We want our own air brake chamber for the drum brakes on truck steering axles, the unit that turns air pressure into a push on the brake lever. Truck builders and workshops want type 24, nominally 24 square inches of effective area, and we expect to sell 100,000 a year. At 6.9 bar it should push at least 8.5 kN over the first 40 mm, and travel at least 50 mm in all. When the air goes it must pull the lever back with 100 N or more. The truck's system can reach 10.3 bar, and nothing may take a permanent set at that. Expect -35 to 70 °C, road salt, standing water and a million applications.

The axle bracket is flat and open in the middle. It has two holes 120.7 mm apart for 5/8-11 UNC threads standing 35 to 42 mm proud, with nuts tightened to 180 to 210 Nm. The brake lever is 16 mm thick, takes a 12.7 mm pin and reaches 28 mm past it toward the chamber. At rest the pin is 68 mm in front of the mounting face, and the lever's arc tilts the push by up to 3 degrees. Air comes through an M16 x 1.5 hose fitting, either from straight behind or from the side at any angle round the axis, and needs a 9 mm clear way. There's room for 270 mm width, 210 mm height and 135 mm behind the mounting face. Keep it to 4 kg. A workshop must be able to open it and renew what wears with hand tools.

Aim for $14 to make. We're a truck-brake maker and mostly a press shop. Our spring coiler only winds straight coils, and I'm not buying another one for this.

## Design

**Loads from the brake**

1. **Area.** A pressed plate 126 mm across in a 154 mm bore has a mean diameter of 140 mm, so the area is π × 70² = 154 cm², or 23.9 square inches. That gives 10.6 kN at 6.9 bar and 15.9 kN at 10.3 bar, before the return spring's share. The bracket fixings carry 7.9 kN each. At 10.3 bar the air also tries to part the shells with π × 83.3² × 1.03 = 22.5 kN.

**Sealing a rod that swings**

2. **A rolling diaphragm, not a piston.** A piston of this area is 140 mm across. Tilted 3 degrees, its edges would move 7 mm apart along the bore, so it would need a guided rod, a joint and a finished bore. All three cost money and suffer from salt. A rubber cup rolls between plate and housing, and no seal slides.

3. **Cup.** The cup is about 31 mm deep at mid-wall. Turned inside out it allows about 62 mm of travel, more than the 57.2 mm used. The wall is 2.5 mm natural rubber for the cold, with a 0.6 mm woven nylon ply in the middle. In the 14 mm gap the roll's radius is about 7 mm, so the wall carries 1.03 × 7 = 7 N/mm. Bare rubber would balloon at that.

**A joint that opens, and turns to suit the hose**

4. **A V clamp, not a bolted flange or a rolled seam.** A rolled seam can't be reopened. M8 bolts outside the 178 mm flanges would sit at about radius 97 and need a rim 210 mm across, which is all the height there is. They would also fix the side port in steps. Two clamp halves measure 190 mm across, need two nuts, and let the cap turn freely while slack. Both halves come from one tool, which serves the cost.

5. **Bead.** The flanges each lean 10 degrees away from the joint, so the gap widens outward and traps the bead. The clamp's 12 degree flanks bear on a 2 mm coined land on each flange. They close the bead from 7.5 to 6.0 mm at its neck and from 9 to 7.4 mm at its rim, a squeeze of 18 to 20 percent.

6. **Spacers.** Without friction, air adds only 22.5 kN × tan 12° / π = 1.5 kN to each bolt. Tightening to 40 Nm gives about 21 kN, which would fold 3 mm ears. A 12 mm length of square tube between each pair takes that load at 21,000 / 97 = 216 MPa and sets the squeeze.

**Studs hard against the wall**

7. **Housing.** The studs are 60.35 mm from the axis, and the flat floor ends about 9.5 mm beyond them. A round head that fits would be 19 mm across, leaving little ledge round a 16.3 mm hole. The heads are therefore ovals, 38 x 19 mm, lying along the corner. The floor is 4 mm S355, with an estimated 275 MPa at 10.3 bar, still to be tested. At 3 mm that would rise by (4/3)² to about 490 MPa, past the yield of 355 MPa.

8. **Stop.** The stud heads also stop the push plate's rim, so no extra piece is needed.

**Bringing the rod back with a straight coil**

9. **Spring.** A conical coil would close flatter, but the coiler can't wind it. The straight one has 4 mm wire, 86 mm outside diameter, 2.5 active coils and 150 mm free length. Its rate is 81,500 × 4⁴ / (8 × 82³ × 2.5) = 1.89 N/mm, giving 133 N at rest and 241 N at the stop. At 3.47 MPa per newton the wire sees 460 to 836 MPa, so it is shot peened and preset. With ground ends it is solid at 18 mm, and the stop leaves 22.7 mm. Three active coils would leave only 2.7 mm clear.

**Letting the rod swing, keeping dirt out**

10. **Floor hole.** A 26 mm hole leaves the 15.9 mm rod 5 mm all round. At 79.5 mm from the plate that is 3.6 degrees. A loose nylon shield follows the rod over the hole, under a thin retainer that the spring holds down.

11. **Clevis.** It screws onto 5/8-18 UNF and is locked by a jam nut, so the pin's distance can be set. The fork is 18 mm wide and 33 mm deep, to clear the lever.

**Air in, water out**

12. **Cap.** It is 3 mm S355. At rest the rubber lies against it, so a rib 8 mm high joins the two ports as a duct. Over the flat floor its 23 mm wide crown alone gives 23 × 8 = 184 mm². Beside the side port about 5 mm of depth is left, or 115 mm², against 64 mm² for a 9 mm bore. The port not in use gets a taper plug.

13. **Vents.** Four 6 mm holes stand round the housing, so one can drain near the bottom.

**Making 100,000 a year**

- Housing, cap, push plate: blanked, drawn and trimmed, with rounded corners. The shells' flanges are restruck and coined, and their holes pierced after drawing.
- Clamp halves: pressed from strip, with no undercut along the bolts.
- Studs, rod, port bosses: cold formed, each with a 0.8 mm ring for projection welding. Stud and rod threads are rolled; the bosses are tapped.
- Diaphragm: compression moulded round the ply. The mould pinches a skirt of cloth outside the rim, which is die-cut off afterwards.
- Clevis: drop forged with 5 degrees of draft, then milled, drilled and tapped.
- Spring: cold coiled, ends ground, then shot peened and preset.
- Shield: injection moulded. Retainer: pressed from galvanised strip. Spacers: sawn tube.
- Bought: carriage bolts, flange lock nuts, jam nut, port plug.
- Shells with their studs and bosses, clamp halves, spacers, spring and clevis are painted black; plate and rod are zinc plated after welding.

**Assembly**

1. Weld studs to housing, bosses to cap and rod to plate. Leak-test the cap, then coat.
2. Lay shield, retainer and spring on the housing floor. Press the plate down with its rod through them.
3. Fit jam nut and clevis, which now hold the spring captive.
4. Lay on the diaphragm, then the cap, and aim the side port.
5. Press the shells together. Fit clamp halves, spacers, bolts and nuts, and tighten to 28 to 40 Nm.
6. Plug the spare port, leak-test and stroke.

**Check against the brief**

- Type 24: met, 23.9 square inches nominal.
- 8.5 kN over 40 mm: to be tested. The estimate is 9.8 kN at 44.5 mm. Beyond that the rubber unrolls and the force falls to about 8.0 kN at the stop.
- Travel of 50 mm: met, 57.2 mm with the rod straight. Tilted 3 degrees at both ends, it still has 57.2 − 2 × 63 × sin 3° = 50.6 mm, but the pressings' tolerances have yet to be summed against that last 0.6 mm.
- Return of 100 N: met, 133 N at its weakest.
- No set at 10.3 bar: to be tested. The cap is estimated at 240 MPa. The push plate reaches 320 to 350 MPa if driven onto its stop at that pressure, which is close to yield: it needs a stronger steel, still to be chosen, as a thicker sheet would take room from the spring and add weight. In S355 the clamp's ear roots could yield slightly if its V had no friction, so the clamp halves are S420MC, also 3 mm thick and slightly dearer. They are to be tested at 10.3 bar with the V greased.
- Temperature, salt and water: to be tested.
- A million applications: to be tested. The rubber's flex life is unknown. The floor swings up to 275 × 6.9 / 10.3 = 184 MPa at each full application, and the fatigue life of its stud welds must be calculated before the tools are ordered. The first mouldings must be sectioned to see that the ply keeps its 0.95 mm of cover.
- Spring room is still short with the straight coil: 4.7 mm clear of solid at the stop, 3.9 mm after the welds melt, and about 1.4 mm on one side if the rod is also fully tilted. That is less than a spring maker's usual reserve, and a brake overdue for adjustment can reach the stop too. It stays open: a spring with fewer coils has to be worked out before release.
- Bracket: fit met, with 5/8-11 UNC studs at 120.7 mm centres that stand 36 mm proud, 36.8 mm after welding. Whether the stud welds hold at 210 Nm is to be tested. That torque also pulls each stud with about 66 kN, or 66,000 / 146 = 450 MPa in its thread before twist, so the studs need a strength class, which isn't set yet.
- Lever: met, 18 − 16 = 2 mm of side play in the fork, 33 − 28 = 5 mm beyond the lever's end, 0.1 mm pin play, 68 mm set on the thread, 3 degrees of tilt within the 3.6 that the floor hole leaves.
- Hose: met, M16 x 1.5 at the back or side, side port free to turn, way over 9 mm.
- Room: met, 244 x 190 mm, and 119 mm behind the mounting face.
- 4 kg: missed, at 4.26 kg. The housing's fourth millimetre is about 0.37 kg, and the floor needs it. Question to the buyer: is 4.26 kg acceptable, or should we try a 3.25 mm housing in S500MC? The chamber would come to 4.26 − 0.75 × 0.37 = 3.98 kg, barely under, but with the floor at 275 × (4/3.25)² = 417 MPa, in a steel that costs more, is harder to draw and makes the stud welds last no longer, so it would first have to be weighed and stroked a million times. The model keeps the 4 mm housing.
- Hand tools: opening is met, with two nuts; the spring moves the plate only about 10 mm before the jam nut meets the floor. Closing onto a new bead with hand clamps is to be tested.
- $14: not costed. Pressed shells, one clamp tool, the straight spring and the unfinished bore serve it.

design.py (build123d, millimetres) builds the pieces and their assembly, and ends with product, the parts list, where each made piece names the folder of its shop programs.

FILE: design.py
"""Type 24 service air brake chamber. The pieces are drawn with z along the rod, toward the clevis."""
from math import atan2, cos, pi, radians, sin, tan

from build123d import *


# Both shells; z = 0 is the middle of the clamped joint
WALL_R = 81
CAP_T, HOUSING_T = 3, 4
RIM_R, LAND_R, GRIP = 89, 87, 7  # from LAND_R to the rim, the back of each flange is coined to the clamp's V
FLANGE_LEAN, FLANGE_BEND = 10, 3  # the flanges open outward and dovetail the bead
FORM_R, FORM_H = 110, 50  # every pressing is drawn on a form that runs on past its trim line

# Housing
HOUSING_H, FLOOR_R, FLOOR_BEND = 58, 75.5, 7.5
TAPER_H, TAPER_BLEND = 20, 40
VENT_D, VENT_Z = 6, 17
VENTS = 4
SEAT_R, SEAT_TOP_R, SEAT_H, SEAT_BEND = 34.5, 29.5, 5, 4  # cone in the floor: carries the dust shield and centres its retainer
ROD_HOLE = 26  # lets the rod swing with the brake lever

# Mounting studs: 5/8-11 UNC at the standard 4.75 inch centres of a chamber bracket
STUD_SPAN, STUD_D, STUD_PITCH, STUD_L, STUD_HOLE = 120.7, 15.875, 25.4 / 11, 36, 16.3
STUD_HEAD_D, STUD_HEAD_H = 38, 8  # the push plate's rim lands on the two heads at full stroke
STUD_HEAD_W, STUD_HEAD_ARC = 19, 27  # trimmed to an oval, the head spreads the load along the floor's corner
STUD_NECK = 8  # plain shank under the head
TIP = 1.5  # chamfer on the ends of studs and rod

# Pressure cap, with a rib that ducts the air between its two ports
CAP_H, CAP_TOP_R, CAP_BEND = 36, 64, 10
SKIRT_R, SKIRT_H, SKIRT_BLEND = 79, 15, 25
PANEL_R, PANEL_FOOT_R, PANEL_H, PANEL_BEND = 41, 47, 2, 8
RIB_H, RIB_FLAT, RIB_ROUND, RIB_FOOT = 8, 23, 13, 5
PAD_R, PAD_Z, PAD_TILT = 72.5, -28, 25

# Port bosses: M16 x 1.5 for the hose fitting
PORT_D, PORT_PITCH, PORT_CHAMFER = 16, 1.5, 0.5
BOSS_D, BOSS_L, BOSS_CHAMFER = 25, 17, 1
NECK_D, NECK_L = 22, 4
GROOVE_AT, GROOVE_W, GROOVE_DEPTH = 3, 0.8, 0.4
PILOT_D, PILOT_L, PORT_HOLE = 18.6, 2, 19
PLUG_L, PLUG_SUNK, PLUG_KEY, PLUG_SOCKET = 10, 2, 8, 5  # DIN 906 plug, sunk in the port that takes no hose

# Diaphragm: rubber on both sides of a woven nylon ply, which carries the pressure
RUBBER_T, CUP_R, CUP_MOUTH_R, CUP_BEND = 2.5, 61.5, 79, 7
PLY_T = 0.6
PLY_SKIRT, PLY_SLOPE = 6, 45  # the ply runs on past the rim, where the mould pinches it, and is trimmed flush after the cure
NOTCHES, NOTCH_D = 12, 5
BEAD_NECK, BEAD_NECK_R, BEAD_T, BEAD_R, BEAD_EDGE = 7.5, 84.5, 9, 88.5, 0.5  # as moulded: the flanges squeeze it by a fifth
BEAD_BLEND = 3  # where the bead meets the wall, which hinges there at every stroke

# Push plate and rod
PLATE_R, PLATE_T, PLATE_BEND = 63, 4, 10
DISH_R, DISH_FLAT_R, DISH_H, DISH_BEND = 37, 20, 5, 5  # stiffens the plate and centres the spring; the diaphragm is moulded to lie in it
ROD_D, ROD_PITCH, ROD_THREAD = 15.875, 25.4 / 18, 34  # 5/8-18 UNF, as the clevises of slack adjusters have
ROD_HEAD_D, ROD_HEAD_RIM, ROD_HEAD_H = 36, 5, 10
STROKE, WORK_STROKE = 57.2, 44.5  # 2.25 inch; the brake is readjusted at 1.75 inch
SWING = 3.5  # the rod tilts about its plate, to follow the arc of the lever

# Ring projections on studs, bosses and rod. They are drawn as headed; the welder melts them down until each piece lies flat
WELD_H, WELD_FOOT, WELD_CREST = 0.8, 1.5, 0.5
STUD_WELD_R, ROD_WELD_R, BOSS_WELD_R = 14, 16, (NECK_D - WELD_FOOT) / 2

SPRING_WIRE, SPRING_D, SPRING_COILS, SPRING_FREE = 4, 86, 2.5, 150

# Dust shield: it lies free on the floor's cone, under a retainer that the spring holds on the floor, and the rod slides it aside
SHIELD_D, SHIELD_BORE, SHIELD_T, SHIELD_PLAY = 47, 16.6, 2, 0.6
RETAINER_T, RETAINER_R, RETAINER_BEND, RETAINER_PLAY = 0.6, 45, 2, 0.5

# Clevis: for the 1/2 inch pin of a slack adjuster
PIN_OUT, PIN_HOLE, HOLE_CHAMFER = 68, 12.8, 0.5
CLEVIS_L, CLEVIS_W, CLEVIS_T, CLEVIS_DRAFT, CLEVIS_EDGE = 42, 25, 34, 5, 2
EYE_D, EYE_T = 29, 37
FORK_GAP, FORK_DEPTH, FORK_CORNER = 18, 33, 4
HUB_D, HUB_L = 23, 11
CLEVIS_TURN = 15  # rod and clevis are free to turn, and line up with the lever's pin
LOCK_NUT_AF, LOCK_NUT_H = 23.8, 9.5  # ASME B18.2.2 jam nut 5/8-18

# Clamp halves: each ear is a shallow channel, with a dart pressed into its root
CLAMP_T, CLAMP_W, WEDGE = 3, 24, 12
CROWN_R, CROWN_BEND, LIP_R, LIP_BEND = 92, 2.5, 82.5, 2
EAR_GAP, EAR_R, EAR_BEND = 12, 122, 6
EAR_FLAT, EAR_DEPTH, EAR_SLOPE, EAR_CORNER = 18, 5.5, 60, 2
DART_FOOT, DART_SLOPE, DART_L, DART_W, DART_H, DART_ROUND = 98.5, 65, 25, 9, 6, 1.5
BOLT_R = 109
BOLT_HOLE, SQUARE_CORNER = 10.5, 1  # square, for the bolt's neck

# A length of square tube between each pair of ears takes the bolt's preload and sets the bead's squeeze
SPACER_W, SPACER_WALL, SPACER_CORNER = 15, 2, 3

# Clamp bolts and nuts: ASME B18.5 carriage bolts 3/8-16 x 1-1/4, prevailing-torque flange nuts, tightened to 28 to 40 Nm
BOLT_HEAD_D, BOLT_HEAD_H, BOLT_RIM = 20, 5, 1
BOLT_D, BOLT_PITCH, BOLT_L, BOLT_NECK, BOLT_NECK_L = 9.525, 25.4 / 16, 31.75, 9.8, 5
NUT_AF, NUT_H, NUT_FLANGE_D, NUT_FLANGE_H = 14.3, 10.5, 20.5, 1.5

# Places along the rod, at rest
FLOOR_Z = HOUSING_H - HOUSING_T
BEAD_Z = (CAP_T - HOUSING_T) / 2
CUP_Z = CAP_T - CAP_H
PLATE_Z = CUP_Z + RUBBER_T
SPRING_Z = PLATE_Z + PLATE_T
ROD_Z = SPRING_Z + DISH_H
PIN_Z = HOUSING_H + PIN_OUT
HUB_Z = PIN_Z - CLEVIS_L - HUB_L
RETAINER_H = SEAT_H + SHIELD_T + SHIELD_PLAY + RETAINER_T
PLATE_H = FLOOR_Z - STUD_HEAD_H - STROKE - PLATE_Z
ROD_L = PIN_Z - FORK_DEPTH - 1 - ROD_Z
SPRING_L = FLOOR_Z - RETAINER_T - SPRING_Z
ROCK = PLATE_R * sin(radians(SWING))  # tilted at rest, the plate rocks on its edge and lifts its middle so far
SHIELD_FLOAT = (ROD_HOLE - SHIELD_BORE) / 2
EAR_Y = EAR_GAP / 2 + CLAMP_T

# Ratings: 24 square inches give 10.6 kN at the working pressure, and 9.8 kN at least to the end of the working stroke
WORK_BAR, MAX_BAR = 6.9, 10.3
AREA = pi * ((PLATE_R + WALL_R - HOUSING_T) / 2) ** 2

TOP_PORT = Plane((0, 0, -CAP_H - RIB_H), x_dir=(1, 0, 0), z_dir=(0, 0, -1))
SIDE_PORT = Plane((-PAD_R, 0, PAD_Z), x_dir=(0, 1, 0), z_dir=(-cos(radians(PAD_TILT)), 0, -sin(radians(PAD_TILT))))
UP, DOWN = (Align.CENTER, Align.CENTER, Align.MIN), (Align.CENTER, Align.CENTER, Align.MAX)


def flange_z(r):
    """How far the back of a flange stands from the middle of the joint."""
    return GRIP - (LAND_R - r) * tan(radians(FLANGE_LEAN))


def wedge_z(r):
    """The same for the flanks of the clamp's V."""
    return GRIP + (LAND_R - r) * tan(radians(WEDGE))


def rounded(corners):
    """An outline of (r, z, bend radius)."""
    with BuildSketch() as outline:
        with BuildLine():
            FilletPolyline([c[:2] for c in corners], radius=[c[2] for c in corners], close=True)
        make_face()
    return outline.sketch


def turned(corners):
    """The same, turned about z."""
    with BuildPart() as body:
        with BuildSketch(Plane.XZ):
            add(rounded(corners))
        revolve()
    return body.part


def land_die(side):
    """The ring of the die that coins the land on the housing's flange (side 1) or the cap's (-1)."""
    outline = [(LAND_R - 1, wedge_z(LAND_R - 1)), (RIM_R, wedge_z(RIM_R)), (FORM_R + 1, wedge_z(RIM_R) + flange_z(FORM_R + 1) - flange_z(RIM_R)),
               (FORM_R + 1, 2 * GRIP), (LAND_R - 1, 2 * GRIP)]
    return turned([(r, side * z, 0) for r, z in outline])


def dish(corners, inset):
    """The solid form of a round pressing, from (r, z, bend radius) on its outer skin, less inset all round."""
    corners = corners + [(-r, z, bend) for r, z, bend in reversed(corners)]
    with BuildPart() as form:
        with BuildSketch(Plane.XZ):
            with BuildLine():
                FilletPolyline([c[:2] for c in corners], radius=[c[2] for c in corners], close=True)
            make_face()
            offset(amount=-inset)
            split(bisect_by=Plane.YZ)
        revolve()
    return form.part


def weld_ring(r, way):
    """The (r, z) of a ring projection, from its inner foot outward. Its crest is at z = 0, and its piece lies toward way."""
    return [(r - WELD_FOOT / 2, way * WELD_H), (r - WELD_CREST / 2, 0), (r + WELD_CREST / 2, 0), (r + WELD_FOOT / 2, way * WELD_H)]


def housing_form(inset):
    return dish([(SEAT_TOP_R, HOUSING_H - SEAT_H, SEAT_BEND), (SEAT_R, HOUSING_H, SEAT_BEND + HOUSING_T),
                 (FLOOR_R, HOUSING_H, FLOOR_BEND), (WALL_R, HOUSING_H - TAPER_H, TAPER_BLEND),
                 (WALL_R, flange_z(WALL_R), FLANGE_BEND), (FORM_R, flange_z(FORM_R), 0), (FORM_R, -FORM_H, 0)], inset)


def make_housing():
    with BuildPart() as housing:
        add(housing_form(0))
        add(housing_form(HOUSING_T), mode=Mode.SUBTRACT)
        add(land_die(1), mode=Mode.SUBTRACT)
        Cylinder(RIM_R, 2 * HOUSING_H, align=UP, mode=Mode.INTERSECT)
        Hole(ROD_HOLE / 2)
        with PolarLocations(STUD_SPAN / 2, 2):
            Hole(STUD_HOLE / 2)
        with Locations((0, 0, VENT_Z)), PolarLocations(WALL_R, VENTS):
            Cylinder(VENT_D / 2, 3 * HOUSING_T, rotation=(0, 90, 0), mode=Mode.SUBTRACT)
    return housing.part


def cap_form(inset):
    """The dish with its rib, which runs from the centre over the corner and down to the side port's pad."""
    half, top = RIB_FLAT / 2, RIB_ROUND - CAP_H - RIB_H
    end = SIDE_PORT.from_local_coords((0, -half, -RIB_ROUND))
    heel = end - SIDE_PORT.z_dir * RIB_FLAT
    knee = end.X + (end.Z - top) * tan(radians(PAD_TILT))
    with BuildPart() as rib:
        with BuildSketch(Plane.XZ):
            Polygon((half, top), (half, heel.Z), (heel.X, heel.Z), (end.X, end.Z), (knee, top), align=None)
        extrude(amount=half, both=True)
        ends = rib.edges().filter_by(Axis.Z) + rib.edges().filter_by(Axis(end, SIDE_PORT.z_dir))
        fillet(ends, half - 1)
        offset(amount=RIB_ROUND - inset)
    with BuildPart() as form:
        add(dish([(PANEL_R, -CAP_H - PANEL_H, PANEL_BEND), (PANEL_FOOT_R, -CAP_H, PANEL_BEND), (CAP_TOP_R, -CAP_H, CAP_BEND),
                  (SKIRT_R, -SKIRT_H, SKIRT_BLEND), (WALL_R, -flange_z(WALL_R), FLANGE_BEND),
                  (FORM_R, -flange_z(FORM_R), 0), (FORM_R, FORM_H, 0)], inset))
        add(rib.part)
        fillet(form.edges(Select.NEW), RIB_FOOT + inset)
    return form.part


def make_pressure_cap():
    with BuildPart() as cap:
        add(cap_form(0))
        add(cap_form(CAP_T), mode=Mode.SUBTRACT)
        add(land_die(-1), mode=Mode.SUBTRACT)
        Cylinder(RIM_R, 2 * CAP_H, align=DOWN, mode=Mode.INTERSECT)
        with Locations(TOP_PORT, SIDE_PORT):
            Hole(PORT_HOLE / 2, depth=2 * CAP_T)
    return cap.part


def make_port_boss():
    with BuildPart() as boss:
        with BuildSketch(Plane.XZ) as section:
            Polygon((0, -PILOT_L), (PILOT_D / 2, -PILOT_L), (PILOT_D / 2, WELD_H), *weld_ring(BOSS_WELD_R, 1),
                    (NECK_D / 2, NECK_L - 1), (BOSS_D / 2, NECK_L), (BOSS_D / 2, BOSS_L), (0, BOSS_L), align=None)
            chamfer(section.vertices().group_by(Axis.Y)[-1].sort_by(Axis.X)[-1], BOSS_CHAMFER)
            with Locations((BOSS_D / 2, BOSS_L - GROOVE_AT)):
                Rectangle(2 * GROOVE_DEPTH, GROOVE_W, mode=Mode.SUBTRACT)
        revolve()
        with Locations((0, 0, BOSS_L)):
            CounterSinkHole(PORT_D / 2, PORT_D / 2 + PORT_CHAMFER, counter_sink_angle=90)
    return boss.part


def make_port_plug():
    with BuildPart() as plug:
        Cylinder(PORT_D / 2, PLUG_L, align=DOWN)
        with BuildSketch():
            RegularPolygon(PLUG_KEY / 2, 6, major_radius=False)
        extrude(amount=-PLUG_SOCKET, mode=Mode.SUBTRACT)
    return plug.part


def stud_oval():
    with BuildSketch() as oval:
        Circle(STUD_HEAD_D / 2)
        for side in (-1, 1):
            with Locations((side * (STUD_HEAD_ARC - STUD_HEAD_W / 2), 0)):
                Circle(STUD_HEAD_ARC, mode=Mode.INTERSECT)
    return oval.sketch


def make_mounting_stud():
    with BuildPart() as stud:
        with BuildSketch(Plane.XZ):
            Polygon((0, -STUD_HEAD_H), (STUD_HEAD_D / 2, -STUD_HEAD_H), (STUD_HEAD_D / 2, -WELD_H), *weld_ring(STUD_WELD_R, -1)[::-1],
                    (STUD_D / 2, -WELD_H), (STUD_D / 2, HOUSING_T + STUD_L), (0, HOUSING_T + STUD_L), align=None)
        revolve()
        extrude(stud_oval(), amount=2 * STUD_L, both=True, mode=Mode.INTERSECT)
        chamfer(stud.edges().sort_by(Axis.Z)[-1], TIP)
    return stud.part


def cup_line(aside):
    """The diaphragm's (r, z, bend radius) from its axis to its rim, at a distance from the middle of its wall toward the rod."""
    middle = CUP_Z + RUBBER_T / 2
    under = RUBBER_T / 2 - aside
    dish_shift = under * tan(atan2(DISH_H, DISH_R - DISH_FLAT_R) / 2)
    shift = aside * tan(atan2(BEAD_Z - middle, CUP_MOUTH_R - CUP_R) / 2)
    return [(0, middle + aside + DISH_H, 0), (DISH_FLAT_R - dish_shift, middle + aside + DISH_H, DISH_BEND - under),
            (DISH_R - dish_shift, middle + aside, DISH_BEND + PLATE_T + under), (CUP_R - shift, middle + aside, CUP_BEND - aside),
            (CUP_MOUTH_R - shift, BEAD_Z + aside, CUP_BEND + aside), (BEAD_R, BEAD_Z + aside, 0)]


def cup(thickness):
    return turned(cup_line(-thickness / 2) + cup_line(thickness / 2)[::-1])


def notches(d):
    with BuildPart() as punches:
        with PolarLocations(BEAD_R, NOTCHES, start_angle=180 / NOTCHES):
            Cylinder(d / 2, FORM_R)
    return punches.part


def make_diaphragm_ply():
    with BuildPart() as ply:
        add(cup(PLY_T))
        add(notches(NOTCH_D), mode=Mode.SUBTRACT)
    return ply.part


def diaphragm_moulding():
    with BuildPart() as moulding:
        with BuildSketch(Plane.XZ) as profile:
            cap_side, rod_side = ([(BEAD_NECK_R, BEAD_Z + way * BEAD_NECK / 2, 0), (BEAD_R, BEAD_Z + way * BEAD_T / 2, BEAD_EDGE)] for way in (-1, 1))
            add(rounded(cup_line(-RUBBER_T / 2) + cup_line(RUBBER_T / 2)[::-1]))
            add(rounded([(CUP_MOUTH_R, BEAD_Z, 0), *cap_side, *rod_side[::-1]]))
            fillet(profile.vertices().filter_by(lambda v: CUP_MOUTH_R < v.X < BEAD_NECK_R), BEAD_BLEND)
        revolve()
    return moulding.part


def make_diaphragm():
    with BuildPart() as diaphragm:
        add(diaphragm_moulding())
        add(make_diaphragm_ply(), mode=Mode.SUBTRACT)
    return diaphragm.part


def plate_form(inset):
    return dish([(DISH_FLAT_R, DISH_H, DISH_BEND), (DISH_R, 0, DISH_BEND + PLATE_T), (PLATE_R, 0, PLATE_BEND),
                 (PLATE_R, 2 * PLATE_H, PLATE_BEND), (FORM_R, 2 * PLATE_H, 0), (FORM_R, FORM_H, 0)], inset)


def make_push_plate():
    with BuildPart() as plate:
        add(plate_form(0))
        add(plate_form(PLATE_T), mode=Mode.SUBTRACT)
        split(bisect_by=Plane.XY.offset(PLATE_H), keep=Keep.BOTTOM)
    return plate.part


def make_push_rod():
    with BuildPart() as rod:
        with BuildSketch(Plane.XZ):
            Polygon((0, WELD_H), *weld_ring(ROD_WELD_R, 1), (ROD_HEAD_D / 2, WELD_H), (ROD_HEAD_D / 2, ROD_HEAD_RIM),
                    (ROD_D / 2, ROD_HEAD_H), (ROD_D / 2, ROD_L), (0, ROD_L), align=None)
        revolve()
        chamfer(rod.edges().sort_by(Axis.Z)[-1], TIP)
    return rod.part


def make_return_spring():
    with BuildPart() as spring:
        Cylinder(SPRING_D / 2, SPRING_L, align=UP)
        Hole(SPRING_D / 2 - SPRING_WIRE)
    return spring.part


def make_dust_shield():
    with BuildPart() as shield:
        Cylinder(SHIELD_D / 2, SHIELD_T, align=UP)
        Hole(SHIELD_BORE / 2)
    return shield.part


def retainer_form(inset):
    slope = atan2(SEAT_H, SEAT_R - SEAT_TOP_R)
    foot = SEAT_R + (HOUSING_T + RETAINER_T) * tan(slope / 2) + RETAINER_PLAY
    top = foot - (RETAINER_H - RETAINER_T) / tan(slope)
    return dish([(top, -RETAINER_H, RETAINER_BEND + RETAINER_T), (foot, -RETAINER_T, RETAINER_BEND),
                 (FORM_R, -RETAINER_T, 0), (FORM_R, FORM_H, 0)], inset)


def make_shield_retainer():
    with BuildPart() as retainer:
        add(retainer_form(0))
        add(retainer_form(RETAINER_T), mode=Mode.SUBTRACT)
        Cylinder(RETAINER_R, 2 * RETAINER_H, mode=Mode.INTERSECT)
        Hole(ROD_HOLE / 2)
    return retainer.part


def clevis_forging(stock=0):
    """z = 0 is the pin, which lies along y; the dies part at y = 0. The hub's end has stock for facing."""
    with BuildPart() as forging:
        with BuildSketch(Plane.XZ):
            Rectangle(CLEVIS_W, CLEVIS_L, align=(Align.CENTER, Align.MAX))
        extrude(amount=CLEVIS_T / 2, both=True, taper=CLEVIS_DRAFT)
        fillet(forging.edges().filter_by(lambda e: abs(e.center().Y) > 1), CLEVIS_EDGE)
        with BuildSketch(Plane.XY) as eye:
            rim = EYE_D / 2 - EYE_T / 2 * tan(radians(CLEVIS_DRAFT))
            Polygon((0, -EYE_T / 2), (rim, -EYE_T / 2), (EYE_D / 2, 0), (rim, EYE_T / 2), (0, EYE_T / 2), align=None)
            fillet(eye.vertices().group_by(Axis.X)[1], CLEVIS_EDGE)
        revolve(axis=Axis.Y)
        with Locations((0, 0, -CLEVIS_L - HUB_L - stock)):
            Cylinder(HUB_D / 2, 2 * HUB_L, align=UP)
    return forging.part


def make_clevis():
    with BuildPart() as clevis:
        add(clevis_forging())
        with BuildSketch(Plane.YZ):
            RectangleRounded(FORK_GAP, 2 * FORK_DEPTH, FORK_CORNER)
        extrude(amount=EYE_D, both=True, mode=Mode.SUBTRACT)
        with Locations(Plane.XZ.offset(EYE_T / 2), Plane.ZX.offset(EYE_T / 2)):
            CounterSinkHole(PIN_HOLE / 2, PIN_HOLE / 2 + HOLE_CHAMFER, EYE_T / 2, counter_sink_angle=90)
        with Locations(Plane((0, 0, -CLEVIS_L - HUB_L), z_dir=(0, 0, -1))):
            CounterSinkHole(ROD_D / 2, ROD_D / 2 + HOLE_CHAMFER, CLEVIS_L, counter_sink_angle=90)
    return clevis.part

def clamp_form(out):
    """The solid form under the clamp half's inner skin, grown by out: a strap with ears, and the V channel and darts pressed into it."""
    inner = LIP_R - 2 * CLAMP_T
    with BuildPart() as form:
        Cylinder(LIP_R + out, 3 * CLAMP_W, rotation=(0, 0, -90))
        with BuildSketch(Plane.ZY) as ears:
            with Locations((0, EAR_GAP / 2)):
                Trapezoid(EAR_FLAT + 2 * CLAMP_W / tan(radians(EAR_SLOPE)), CLAMP_W, EAR_SLOPE, align=(Align.CENTER, Align.MAX))
            fillet(ears.vertices().group_by(Axis.Y)[-1], EAR_CORNER)
            offset(amount=out)
        extrude(amount=EAR_R + CLAMP_W, both=True)
        fillet(form.edges(Select.NEW).filter_by(lambda e: e.bounding_box().max.Y > 0), EAR_BEND + CLAMP_T - out)
        with BuildSketch(Plane.YZ.rotated((0, 0, 180))) as channel:
            Polygon((inner, -wedge_z(inner)), (CROWN_R, -wedge_z(CROWN_R)), (CROWN_R, wedge_z(CROWN_R)), (inner, wedge_z(inner)), align=None)
            fillet(channel.vertices().group_by(Axis.X)[-1], CROWN_BEND)
            offset(amount=out)
        revolve()
        fillet(form.edges(Select.NEW).filter_by(lambda e: e.center().Y > 0), LIP_BEND + CLAMP_T - out)
        for side in (-1, 1):
            ridge = (-side * cos(radians(DART_SLOPE)), sin(radians(DART_SLOPE)), 0)
            with BuildSketch(Plane((side * DART_FOOT, EAR_Y, 0), x_dir=(0, 0, side), z_dir=ridge).offset(-CLAMP_T)) as dart:
                with Locations((0, -CLAMP_T)):
                    Trapezoid(DART_W, DART_H, EAR_SLOPE, align=(Align.CENTER, Align.MAX))
                fillet(dart.vertices().group_by(Axis.Y)[-1], DART_ROUND)
                offset(amount=out)
            extrude(amount=DART_L)
    return form.part


def make_clamp_half():
    with BuildPart() as clamp:
        add(clamp_form(CLAMP_T))
        add(clamp_form(0), mode=Mode.SUBTRACT)
        with Locations((0, EAR_Y - EAR_DEPTH, 0)):
            Box(2 * EAR_R, FORM_R, CLAMP_W, align=(Align.CENTER, Align.MIN, Align.CENTER), mode=Mode.INTERSECT)
        with BuildSketch(Plane.ZX), Locations((0, BOLT_R), (0, -BOLT_R)):
            RectangleRounded(BOLT_HOLE, BOLT_HOLE, SQUARE_CORNER)
        extrude(amount=FORM_R, mode=Mode.SUBTRACT)
    return clamp.part


def make_clamp_spacer():
    with BuildPart() as spacer:
        with BuildSketch():
            RectangleRounded(SPACER_W, SPACER_W, SPACER_CORNER)
            offset(amount=-SPACER_WALL, mode=Mode.SUBTRACT)
        extrude(amount=EAR_GAP / 2, both=True)
    return spacer.part


def make_clamp_bolt():
    with BuildPart() as bolt:
        with BuildSketch(Plane.XZ):
            with BuildLine():
                Polyline((0, BOLT_HEAD_H), (0, -BOLT_L), (BOLT_D / 2, -BOLT_L), (BOLT_D / 2, 0), (BOLT_HEAD_D / 2, 0), (BOLT_HEAD_D / 2, BOLT_RIM))
                TangentArc((0, BOLT_HEAD_H), (BOLT_HEAD_D / 2, BOLT_RIM), tangent=(1, 0))
            make_face()
        revolve()
        chamfer(bolt.edges().sort_by(Axis.Z)[0], BOLT_RIM)
        with BuildSketch():
            RectangleRounded(BOLT_NECK, BOLT_NECK, SQUARE_CORNER)
        extrude(amount=-BOLT_NECK_L)
    return bolt.part


def nut(across_flats, height, thread):
    with BuildPart() as body:
        with BuildSketch():
            RegularPolygon(across_flats / 2, 6, major_radius=False)
        extrude(amount=height)
        Hole(thread / 2)
    return body.part


def make_lock_nut():
    return nut(LOCK_NUT_AF, LOCK_NUT_H, ROD_D)


def make_clamp_nut():
    with BuildPart() as flanged:
        add(nut(NUT_AF, NUT_H, BOLT_D))
        Cylinder(NUT_FLANGE_D / 2, NUT_FLANGE_H, align=UP)
        Hole(BOLT_D / 2)
    return flanged.part


# The chamber lies on its clamp with the rod along +x and the mounting face at x = 0.
AXIS_H = CROWN_R + CLAMP_T
JOINT = Location(Plane((-HOUSING_H, 0, AXIS_H), x_dir=(0, 1, 0), z_dir=(1, 0, 0)))


def across(angle):
    return [0, cos(radians(angle)), sin(radians(angle))]


def on_axis(z):
    return [z - HOUSING_H, 0, AXIS_H]


if __name__ == "__main__":
    boss, stud = make_port_boss(), make_mounting_stud()
    clamp_half, spacer, bolt, clamp_nut = make_clamp_half(), make_clamp_spacer(), make_clamp_bolt(), make_clamp_nut()
    assembly = Compound(children=[
        JOINT * make_housing(),  # Housing-1
        *[JOINT * Location((x, 0, FLOOR_Z)) * stud for x in (-STUD_SPAN / 2, STUD_SPAN / 2)],  # Mounting stud
        JOINT * make_pressure_cap(),  # Pressure cap-1
        *[JOINT * Location(port) * boss for port in (TOP_PORT, SIDE_PORT)],  # Port boss
        JOINT * Location(TOP_PORT.offset(BOSS_L - PLUG_SUNK)) * make_port_plug(),  # Port plug-1
        JOINT * make_diaphragm(),  # Diaphragm-1
        JOINT * make_diaphragm_ply(),  # Diaphragm ply-1
        JOINT * Location((0, 0, PLATE_Z)) * make_push_plate(),  # Push plate-1
        JOINT * Location((0, 0, ROD_Z)) * make_push_rod(),  # Push rod-1
        JOINT * Location((0, 0, SPRING_Z)) * make_return_spring(),  # Return spring-1
        JOINT * Location((0, 0, FLOOR_Z - SEAT_H - SHIELD_T)) * make_dust_shield(),  # Dust shield-1
        JOINT * Location((0, 0, FLOOR_Z)) * make_shield_retainer(),  # Shield retainer-1
        JOINT * Location((0, 0, HUB_Z - LOCK_NUT_H), -CLEVIS_TURN) * make_lock_nut(),  # Lock nut-1
        JOINT * Location((0, 0, PIN_Z), -CLEVIS_TURN) * make_clevis(),  # Clevis-1
        *[JOINT * Location((0, 0, 0), turn) * clamp_half for turn in (0, 180)],  # Clamp half
        *[JOINT * Location((x, 0, 0), (90, 0, 0)) * spacer for x in (-BOLT_R, BOLT_R)],  # Clamp spacer
        *[JOINT * Location((x, EAR_Y, 0), (-90, 0, 0)) * bolt for x in (-BOLT_R, BOLT_R)],  # Clamp bolt
        *[JOINT * Location((x, -EAR_Y, 0), (90, 0, 0)) * clamp_nut for x in (-BOLT_R, BOLT_R)],  # Clamp nut
    ])

    product = {
        "name": "Type 24 service air brake chamber",
        "yearly": 100000,
        "part_of": "truck drum brake",
        "stands": False,
        "mounted": ["Housing-1"],  # its floor lies on the bracket, and is held there by nuts on the two studs
        "pieces": {
            "Housing": {"folder": "housing", "material": "structural steel S355", "finish": "black paint"},
            "Mounting stud": {"folder": "mounting_stud", "material": "bolt steel 23MnB4", "finish": "black paint",
                              "threads": [{"male": True, "d": STUD_D, "pitch": STUD_PITCH, "from": [0, 0, STUD_NECK], "to": [0, 0, HOUSING_T + STUD_L]}]},
            "Pressure cap": {"folder": "pressure_cap", "material": "structural steel S355", "finish": "black paint"},
            "Port boss": {"folder": "port_boss", "material": "cold-heading steel C10C", "finish": "black paint",
                          "threads": [{"male": False, "d": PORT_D, "pitch": PORT_PITCH, "from": [0, 0, -PILOT_L], "to": [0, 0, BOSS_L]}]},
            "Diaphragm": {"folder": "diaphragm", "material": "rubber NR", "finish": "black rubber"},
            "Diaphragm ply": {"folder": "diaphragm_ply", "material": "fabric", "finish": "black fabric"},  # woven nylon
            "Push plate": {"folder": "push_plate", "material": "structural steel S355", "finish": "zinc steel"},
            "Push rod": {"folder": "push_rod", "material": "cold-heading steel C10C", "finish": "zinc steel",
                         "threads": [{"male": True, "d": ROD_D, "pitch": ROD_PITCH, "from": [0, 0, ROD_L - ROD_THREAD], "to": [0, 0, ROD_L]}]},
            "Return spring": {"folder": "return_spring", "material": "spring steel", "finish": "black paint"},
            "Dust shield": {"folder": "dust_shield", "material": "PA6-GF30", "finish": "black plastic"},
            "Shield retainer": {"folder": "shield_retainer", "material": "galvanised steel DX51D", "finish": "zinc steel"},
            "Clevis": {"folder": "clevis", "material": "steel C45", "finish": "black paint",
                       "threads": [{"male": False, "d": ROD_D, "pitch": ROD_PITCH, "from": [0, 0, HUB_Z - PIN_Z], "to": [0, 0, -FORK_DEPTH]}]},
            "Clamp half": {"folder": "clamp_half", "material": "structural steel S420MC", "finish": "black paint"},
            "Clamp spacer": {"folder": "clamp_spacer", "material": "structural steel S355", "finish": "black paint"},
            "Lock nut": {"bought": "hex jam nut 5/8-18", "material": "steel", "finish": "zinc steel",
                         "threads": [{"male": False, "d": ROD_D, "pitch": ROD_PITCH, "from": [0, 0, 0], "to": [0, 0, LOCK_NUT_H]}]},
            "Port plug": {"bought": "DIN 906 taper plug M16x1.5, black zinc plated, with thread sealant", "material": "steel", "finish": "blackened steel",
                          "threads": [{"male": True, "d": PORT_D, "pitch": PORT_PITCH, "from": [0, 0, 0], "to": [0, 0, -PLUG_L]}]},
            "Clamp bolt": {"bought": "carriage bolt 3/8-16 x 1-1/4, grade 5", "material": "steel", "finish": "zinc steel",
                           "threads": [{"male": True, "d": BOLT_D, "pitch": BOLT_PITCH, "from": [0, 0, -BOLT_NECK_L], "to": [0, 0, -BOLT_L]}]},
            "Clamp nut": {"bought": "prevailing-torque flange lock nut 3/8-16", "material": "steel", "finish": "zinc steel",
                          "threads": [{"male": False, "d": BOLT_D, "pitch": BOLT_PITCH, "from": [0, 0, 0], "to": [0, 0, NUT_H]}]},
        },
        # With the clamp slack the cap turns all round to aim the side port, and with its nut slack the clevis turns on the rod; both count as set
        "bodies": {"chamber": ["Housing-1"], "rod": ["Push plate-1", "Push rod-1", "Lock nut-1", "Clevis-1"], "shield": ["Dust shield-1"]},
        "joins": [  # the welds are projection welds; the flanges and the bead are wedged in the clamp's V
            ["Mounting stud-1", "Housing-1", "weld"], ["Mounting stud-2", "Housing-1", "weld"],
            ["Port boss-1", "Pressure cap-1", "weld"], ["Port boss-2", "Pressure cap-1", "weld"],
            ["Push rod-1", "Push plate-1", "weld"], ["Diaphragm-1", "Diaphragm ply-1", "overmould"],
        ],
        # The rod has no bearing: it tilts any way, even at rest, and turns about its axis; the shield follows it any way
        "joints": [{"name": "stroke", "type": "turn-slide", "on": "chamber", "moves": "rod", "at": on_axis(SPRING_Z), "axis": [1, 0, 0],
                    "about": across(90 - CLEVIS_TURN), "range": {"slide": [0, STROKE], "turn": [-SWING, SWING]},
                    "after": {"stroke.slide": ROCK}, "holds_by": "load"},
                   {"name": "float", "type": "slide", "on": "chamber", "moves": "shield", "at": on_axis(FLOOR_Z - SEAT_H), "axis": across(-CLEVIS_TURN),
                    "range": [-SHIELD_FLOAT, SHIELD_FLOAT]}],
        "loops": [{"between": ["rod", "shield"], "type": "slot", "at": on_axis(FLOOR_Z - SEAT_H - SHIELD_T / 2), "along": [1, 0, 0], "axis": across(90 - CLEVIS_TURN)}],
        "bends": [["Diaphragm-1", "Push plate-1"]],
        "stops": [{"joint": "stroke.slide", "at": 0, "between": ["Push plate-1", "Diaphragm-1"]},
                  {"joint": "stroke.slide", "at": STROKE, "between": ["Push plate-1", "Mounting stud-1"]}],
        "springs": [{"copy": "Return spring-1", "from": ["rod", on_axis(SPRING_Z)], "to": ["chamber", on_axis(SPRING_Z + SPRING_L)]}],
        "order": [
            {"group": "housing", "steps": [{"put": ["Housing-1"]}, {"put": ["Mounting stud-1", "Mounting stud-2"], "from": [-1, 0, 0], "travel": 100}]},
            {"group": "cap", "steps": [{"put": ["Pressure cap-1"]}, {"put": ["Port boss-1"], "from": [-1, 0, 0], "travel": 20},
                                       {"put": ["Port boss-2"], "from": [SIDE_PORT.z_dir.Z, SIDE_PORT.z_dir.X, 0], "travel": 20}]},
            {"group": "rod", "steps": [{"put": ["Push plate-1"]}, {"put": ["Push rod-1"], "from": [1, 0, 0], "travel": 20}]},
            {"group": "diaphragm", "steps": [{"put": ["Diaphragm ply-1"]}, {"put": ["Diaphragm-1"], "in_place": "poured"}]},  # cured on both sides of the ply in its mould
            {"put": ["@housing"]},
            {"put": ["Dust shield-1"], "from": [-1, 0, 0], "travel": 60},
            {"put": ["Shield retainer-1"], "from": [-1, 0, 0], "travel": 70},
            {"put": ["Return spring-1"], "from": [-1, 0, 0], "travel": 70},
            {"put": ["@rod"], "from": [-1, 0, 0], "travel": 130},
            {"put": ["Lock nut-1"], "from": [1, 0, 0], "travel": 40},
            {"put": ["Clevis-1"], "from": [1, 0, 0], "travel": 30},
            {"put": ["@diaphragm"], "from": [-1, 0, 0], "travel": 50},
            {"put": ["@cap"], "from": [-1, 0, 0], "travel": 50},
            {"put": ["Clamp half-1"], "from": [0, 0, 1], "travel": 100},
            {"put": ["Clamp half-2"], "from": [0, 0, -1], "travel": 100},
            {"put": ["Clamp spacer-1"], "from": [0, -1, 0], "travel": 30},
            {"put": ["Clamp spacer-2"], "from": [0, 1, 0], "travel": 30},
            {"put": ["Clamp bolt-1", "Clamp bolt-2"], "from": [0, 0, 1], "travel": 40},
            {"put": ["Clamp nut-1", "Clamp nut-2"], "from": [0, 0, -1], "travel": 30},
            {"put": ["Port plug-1"], "from": [-1, 0, 0], "travel": 30},
        ],
        "show": [{"move": {"stroke.slide": STROKE / 2, "stroke.turn": 2}, "seconds": 1}, {"move": {"stroke.slide": WORK_STROKE, "stroke.turn": 0}, "seconds": 0.6},
                 {"move": {"stroke.slide": 0}, "seconds": 1.2}, {"move": {"stroke.slide": STROKE}, "seconds": 1.6}, {"move": {"stroke.slide": 0}, "seconds": 1.6}],
        "spec": {
            "use": "truck, vehicle, outdoor", "celsius": [-40, 79], "size": [201, 244, 190], "grams": 4260,
            # Past the working stroke the rubber unrolls and the force falls, to 8 kN at the stop
            "work": [{"drive": "stroke.slide", "by": "fluid", "out": "stroke.slide", "travel": STROKE, "newtons": 9800, "rated": round(AREA * WORK_BAR / 10)}],
            # The lever's push on the clevis is borne by the air behind the plate, never by the stop at rest
            "loads": [{"in": "Pressure cap-1", "bar": MAX_BAR}, {"on": "Clevis-1", "newtons": round(AREA * MAX_BAR / 10), "way": [-1, 0, 0], "at": on_axis(PIN_Z)}],
            # The air ends in the room behind the diaphragm, and leaves the way that it came
            "flows": [{"of": "air", "bar": MAX_BAR, "in": list((JOINT * Location(SIDE_PORT.offset(NECK_L))).position), "out": on_axis(CUP_Z - RIB_H / 2), "bore": 9}],
            "mates": [["Port boss-1", "M16x1.5"], ["Port boss-2", "M16x1.5"], ["Housing-1", f"holes {STUD_SPAN}"]],
        },
    }
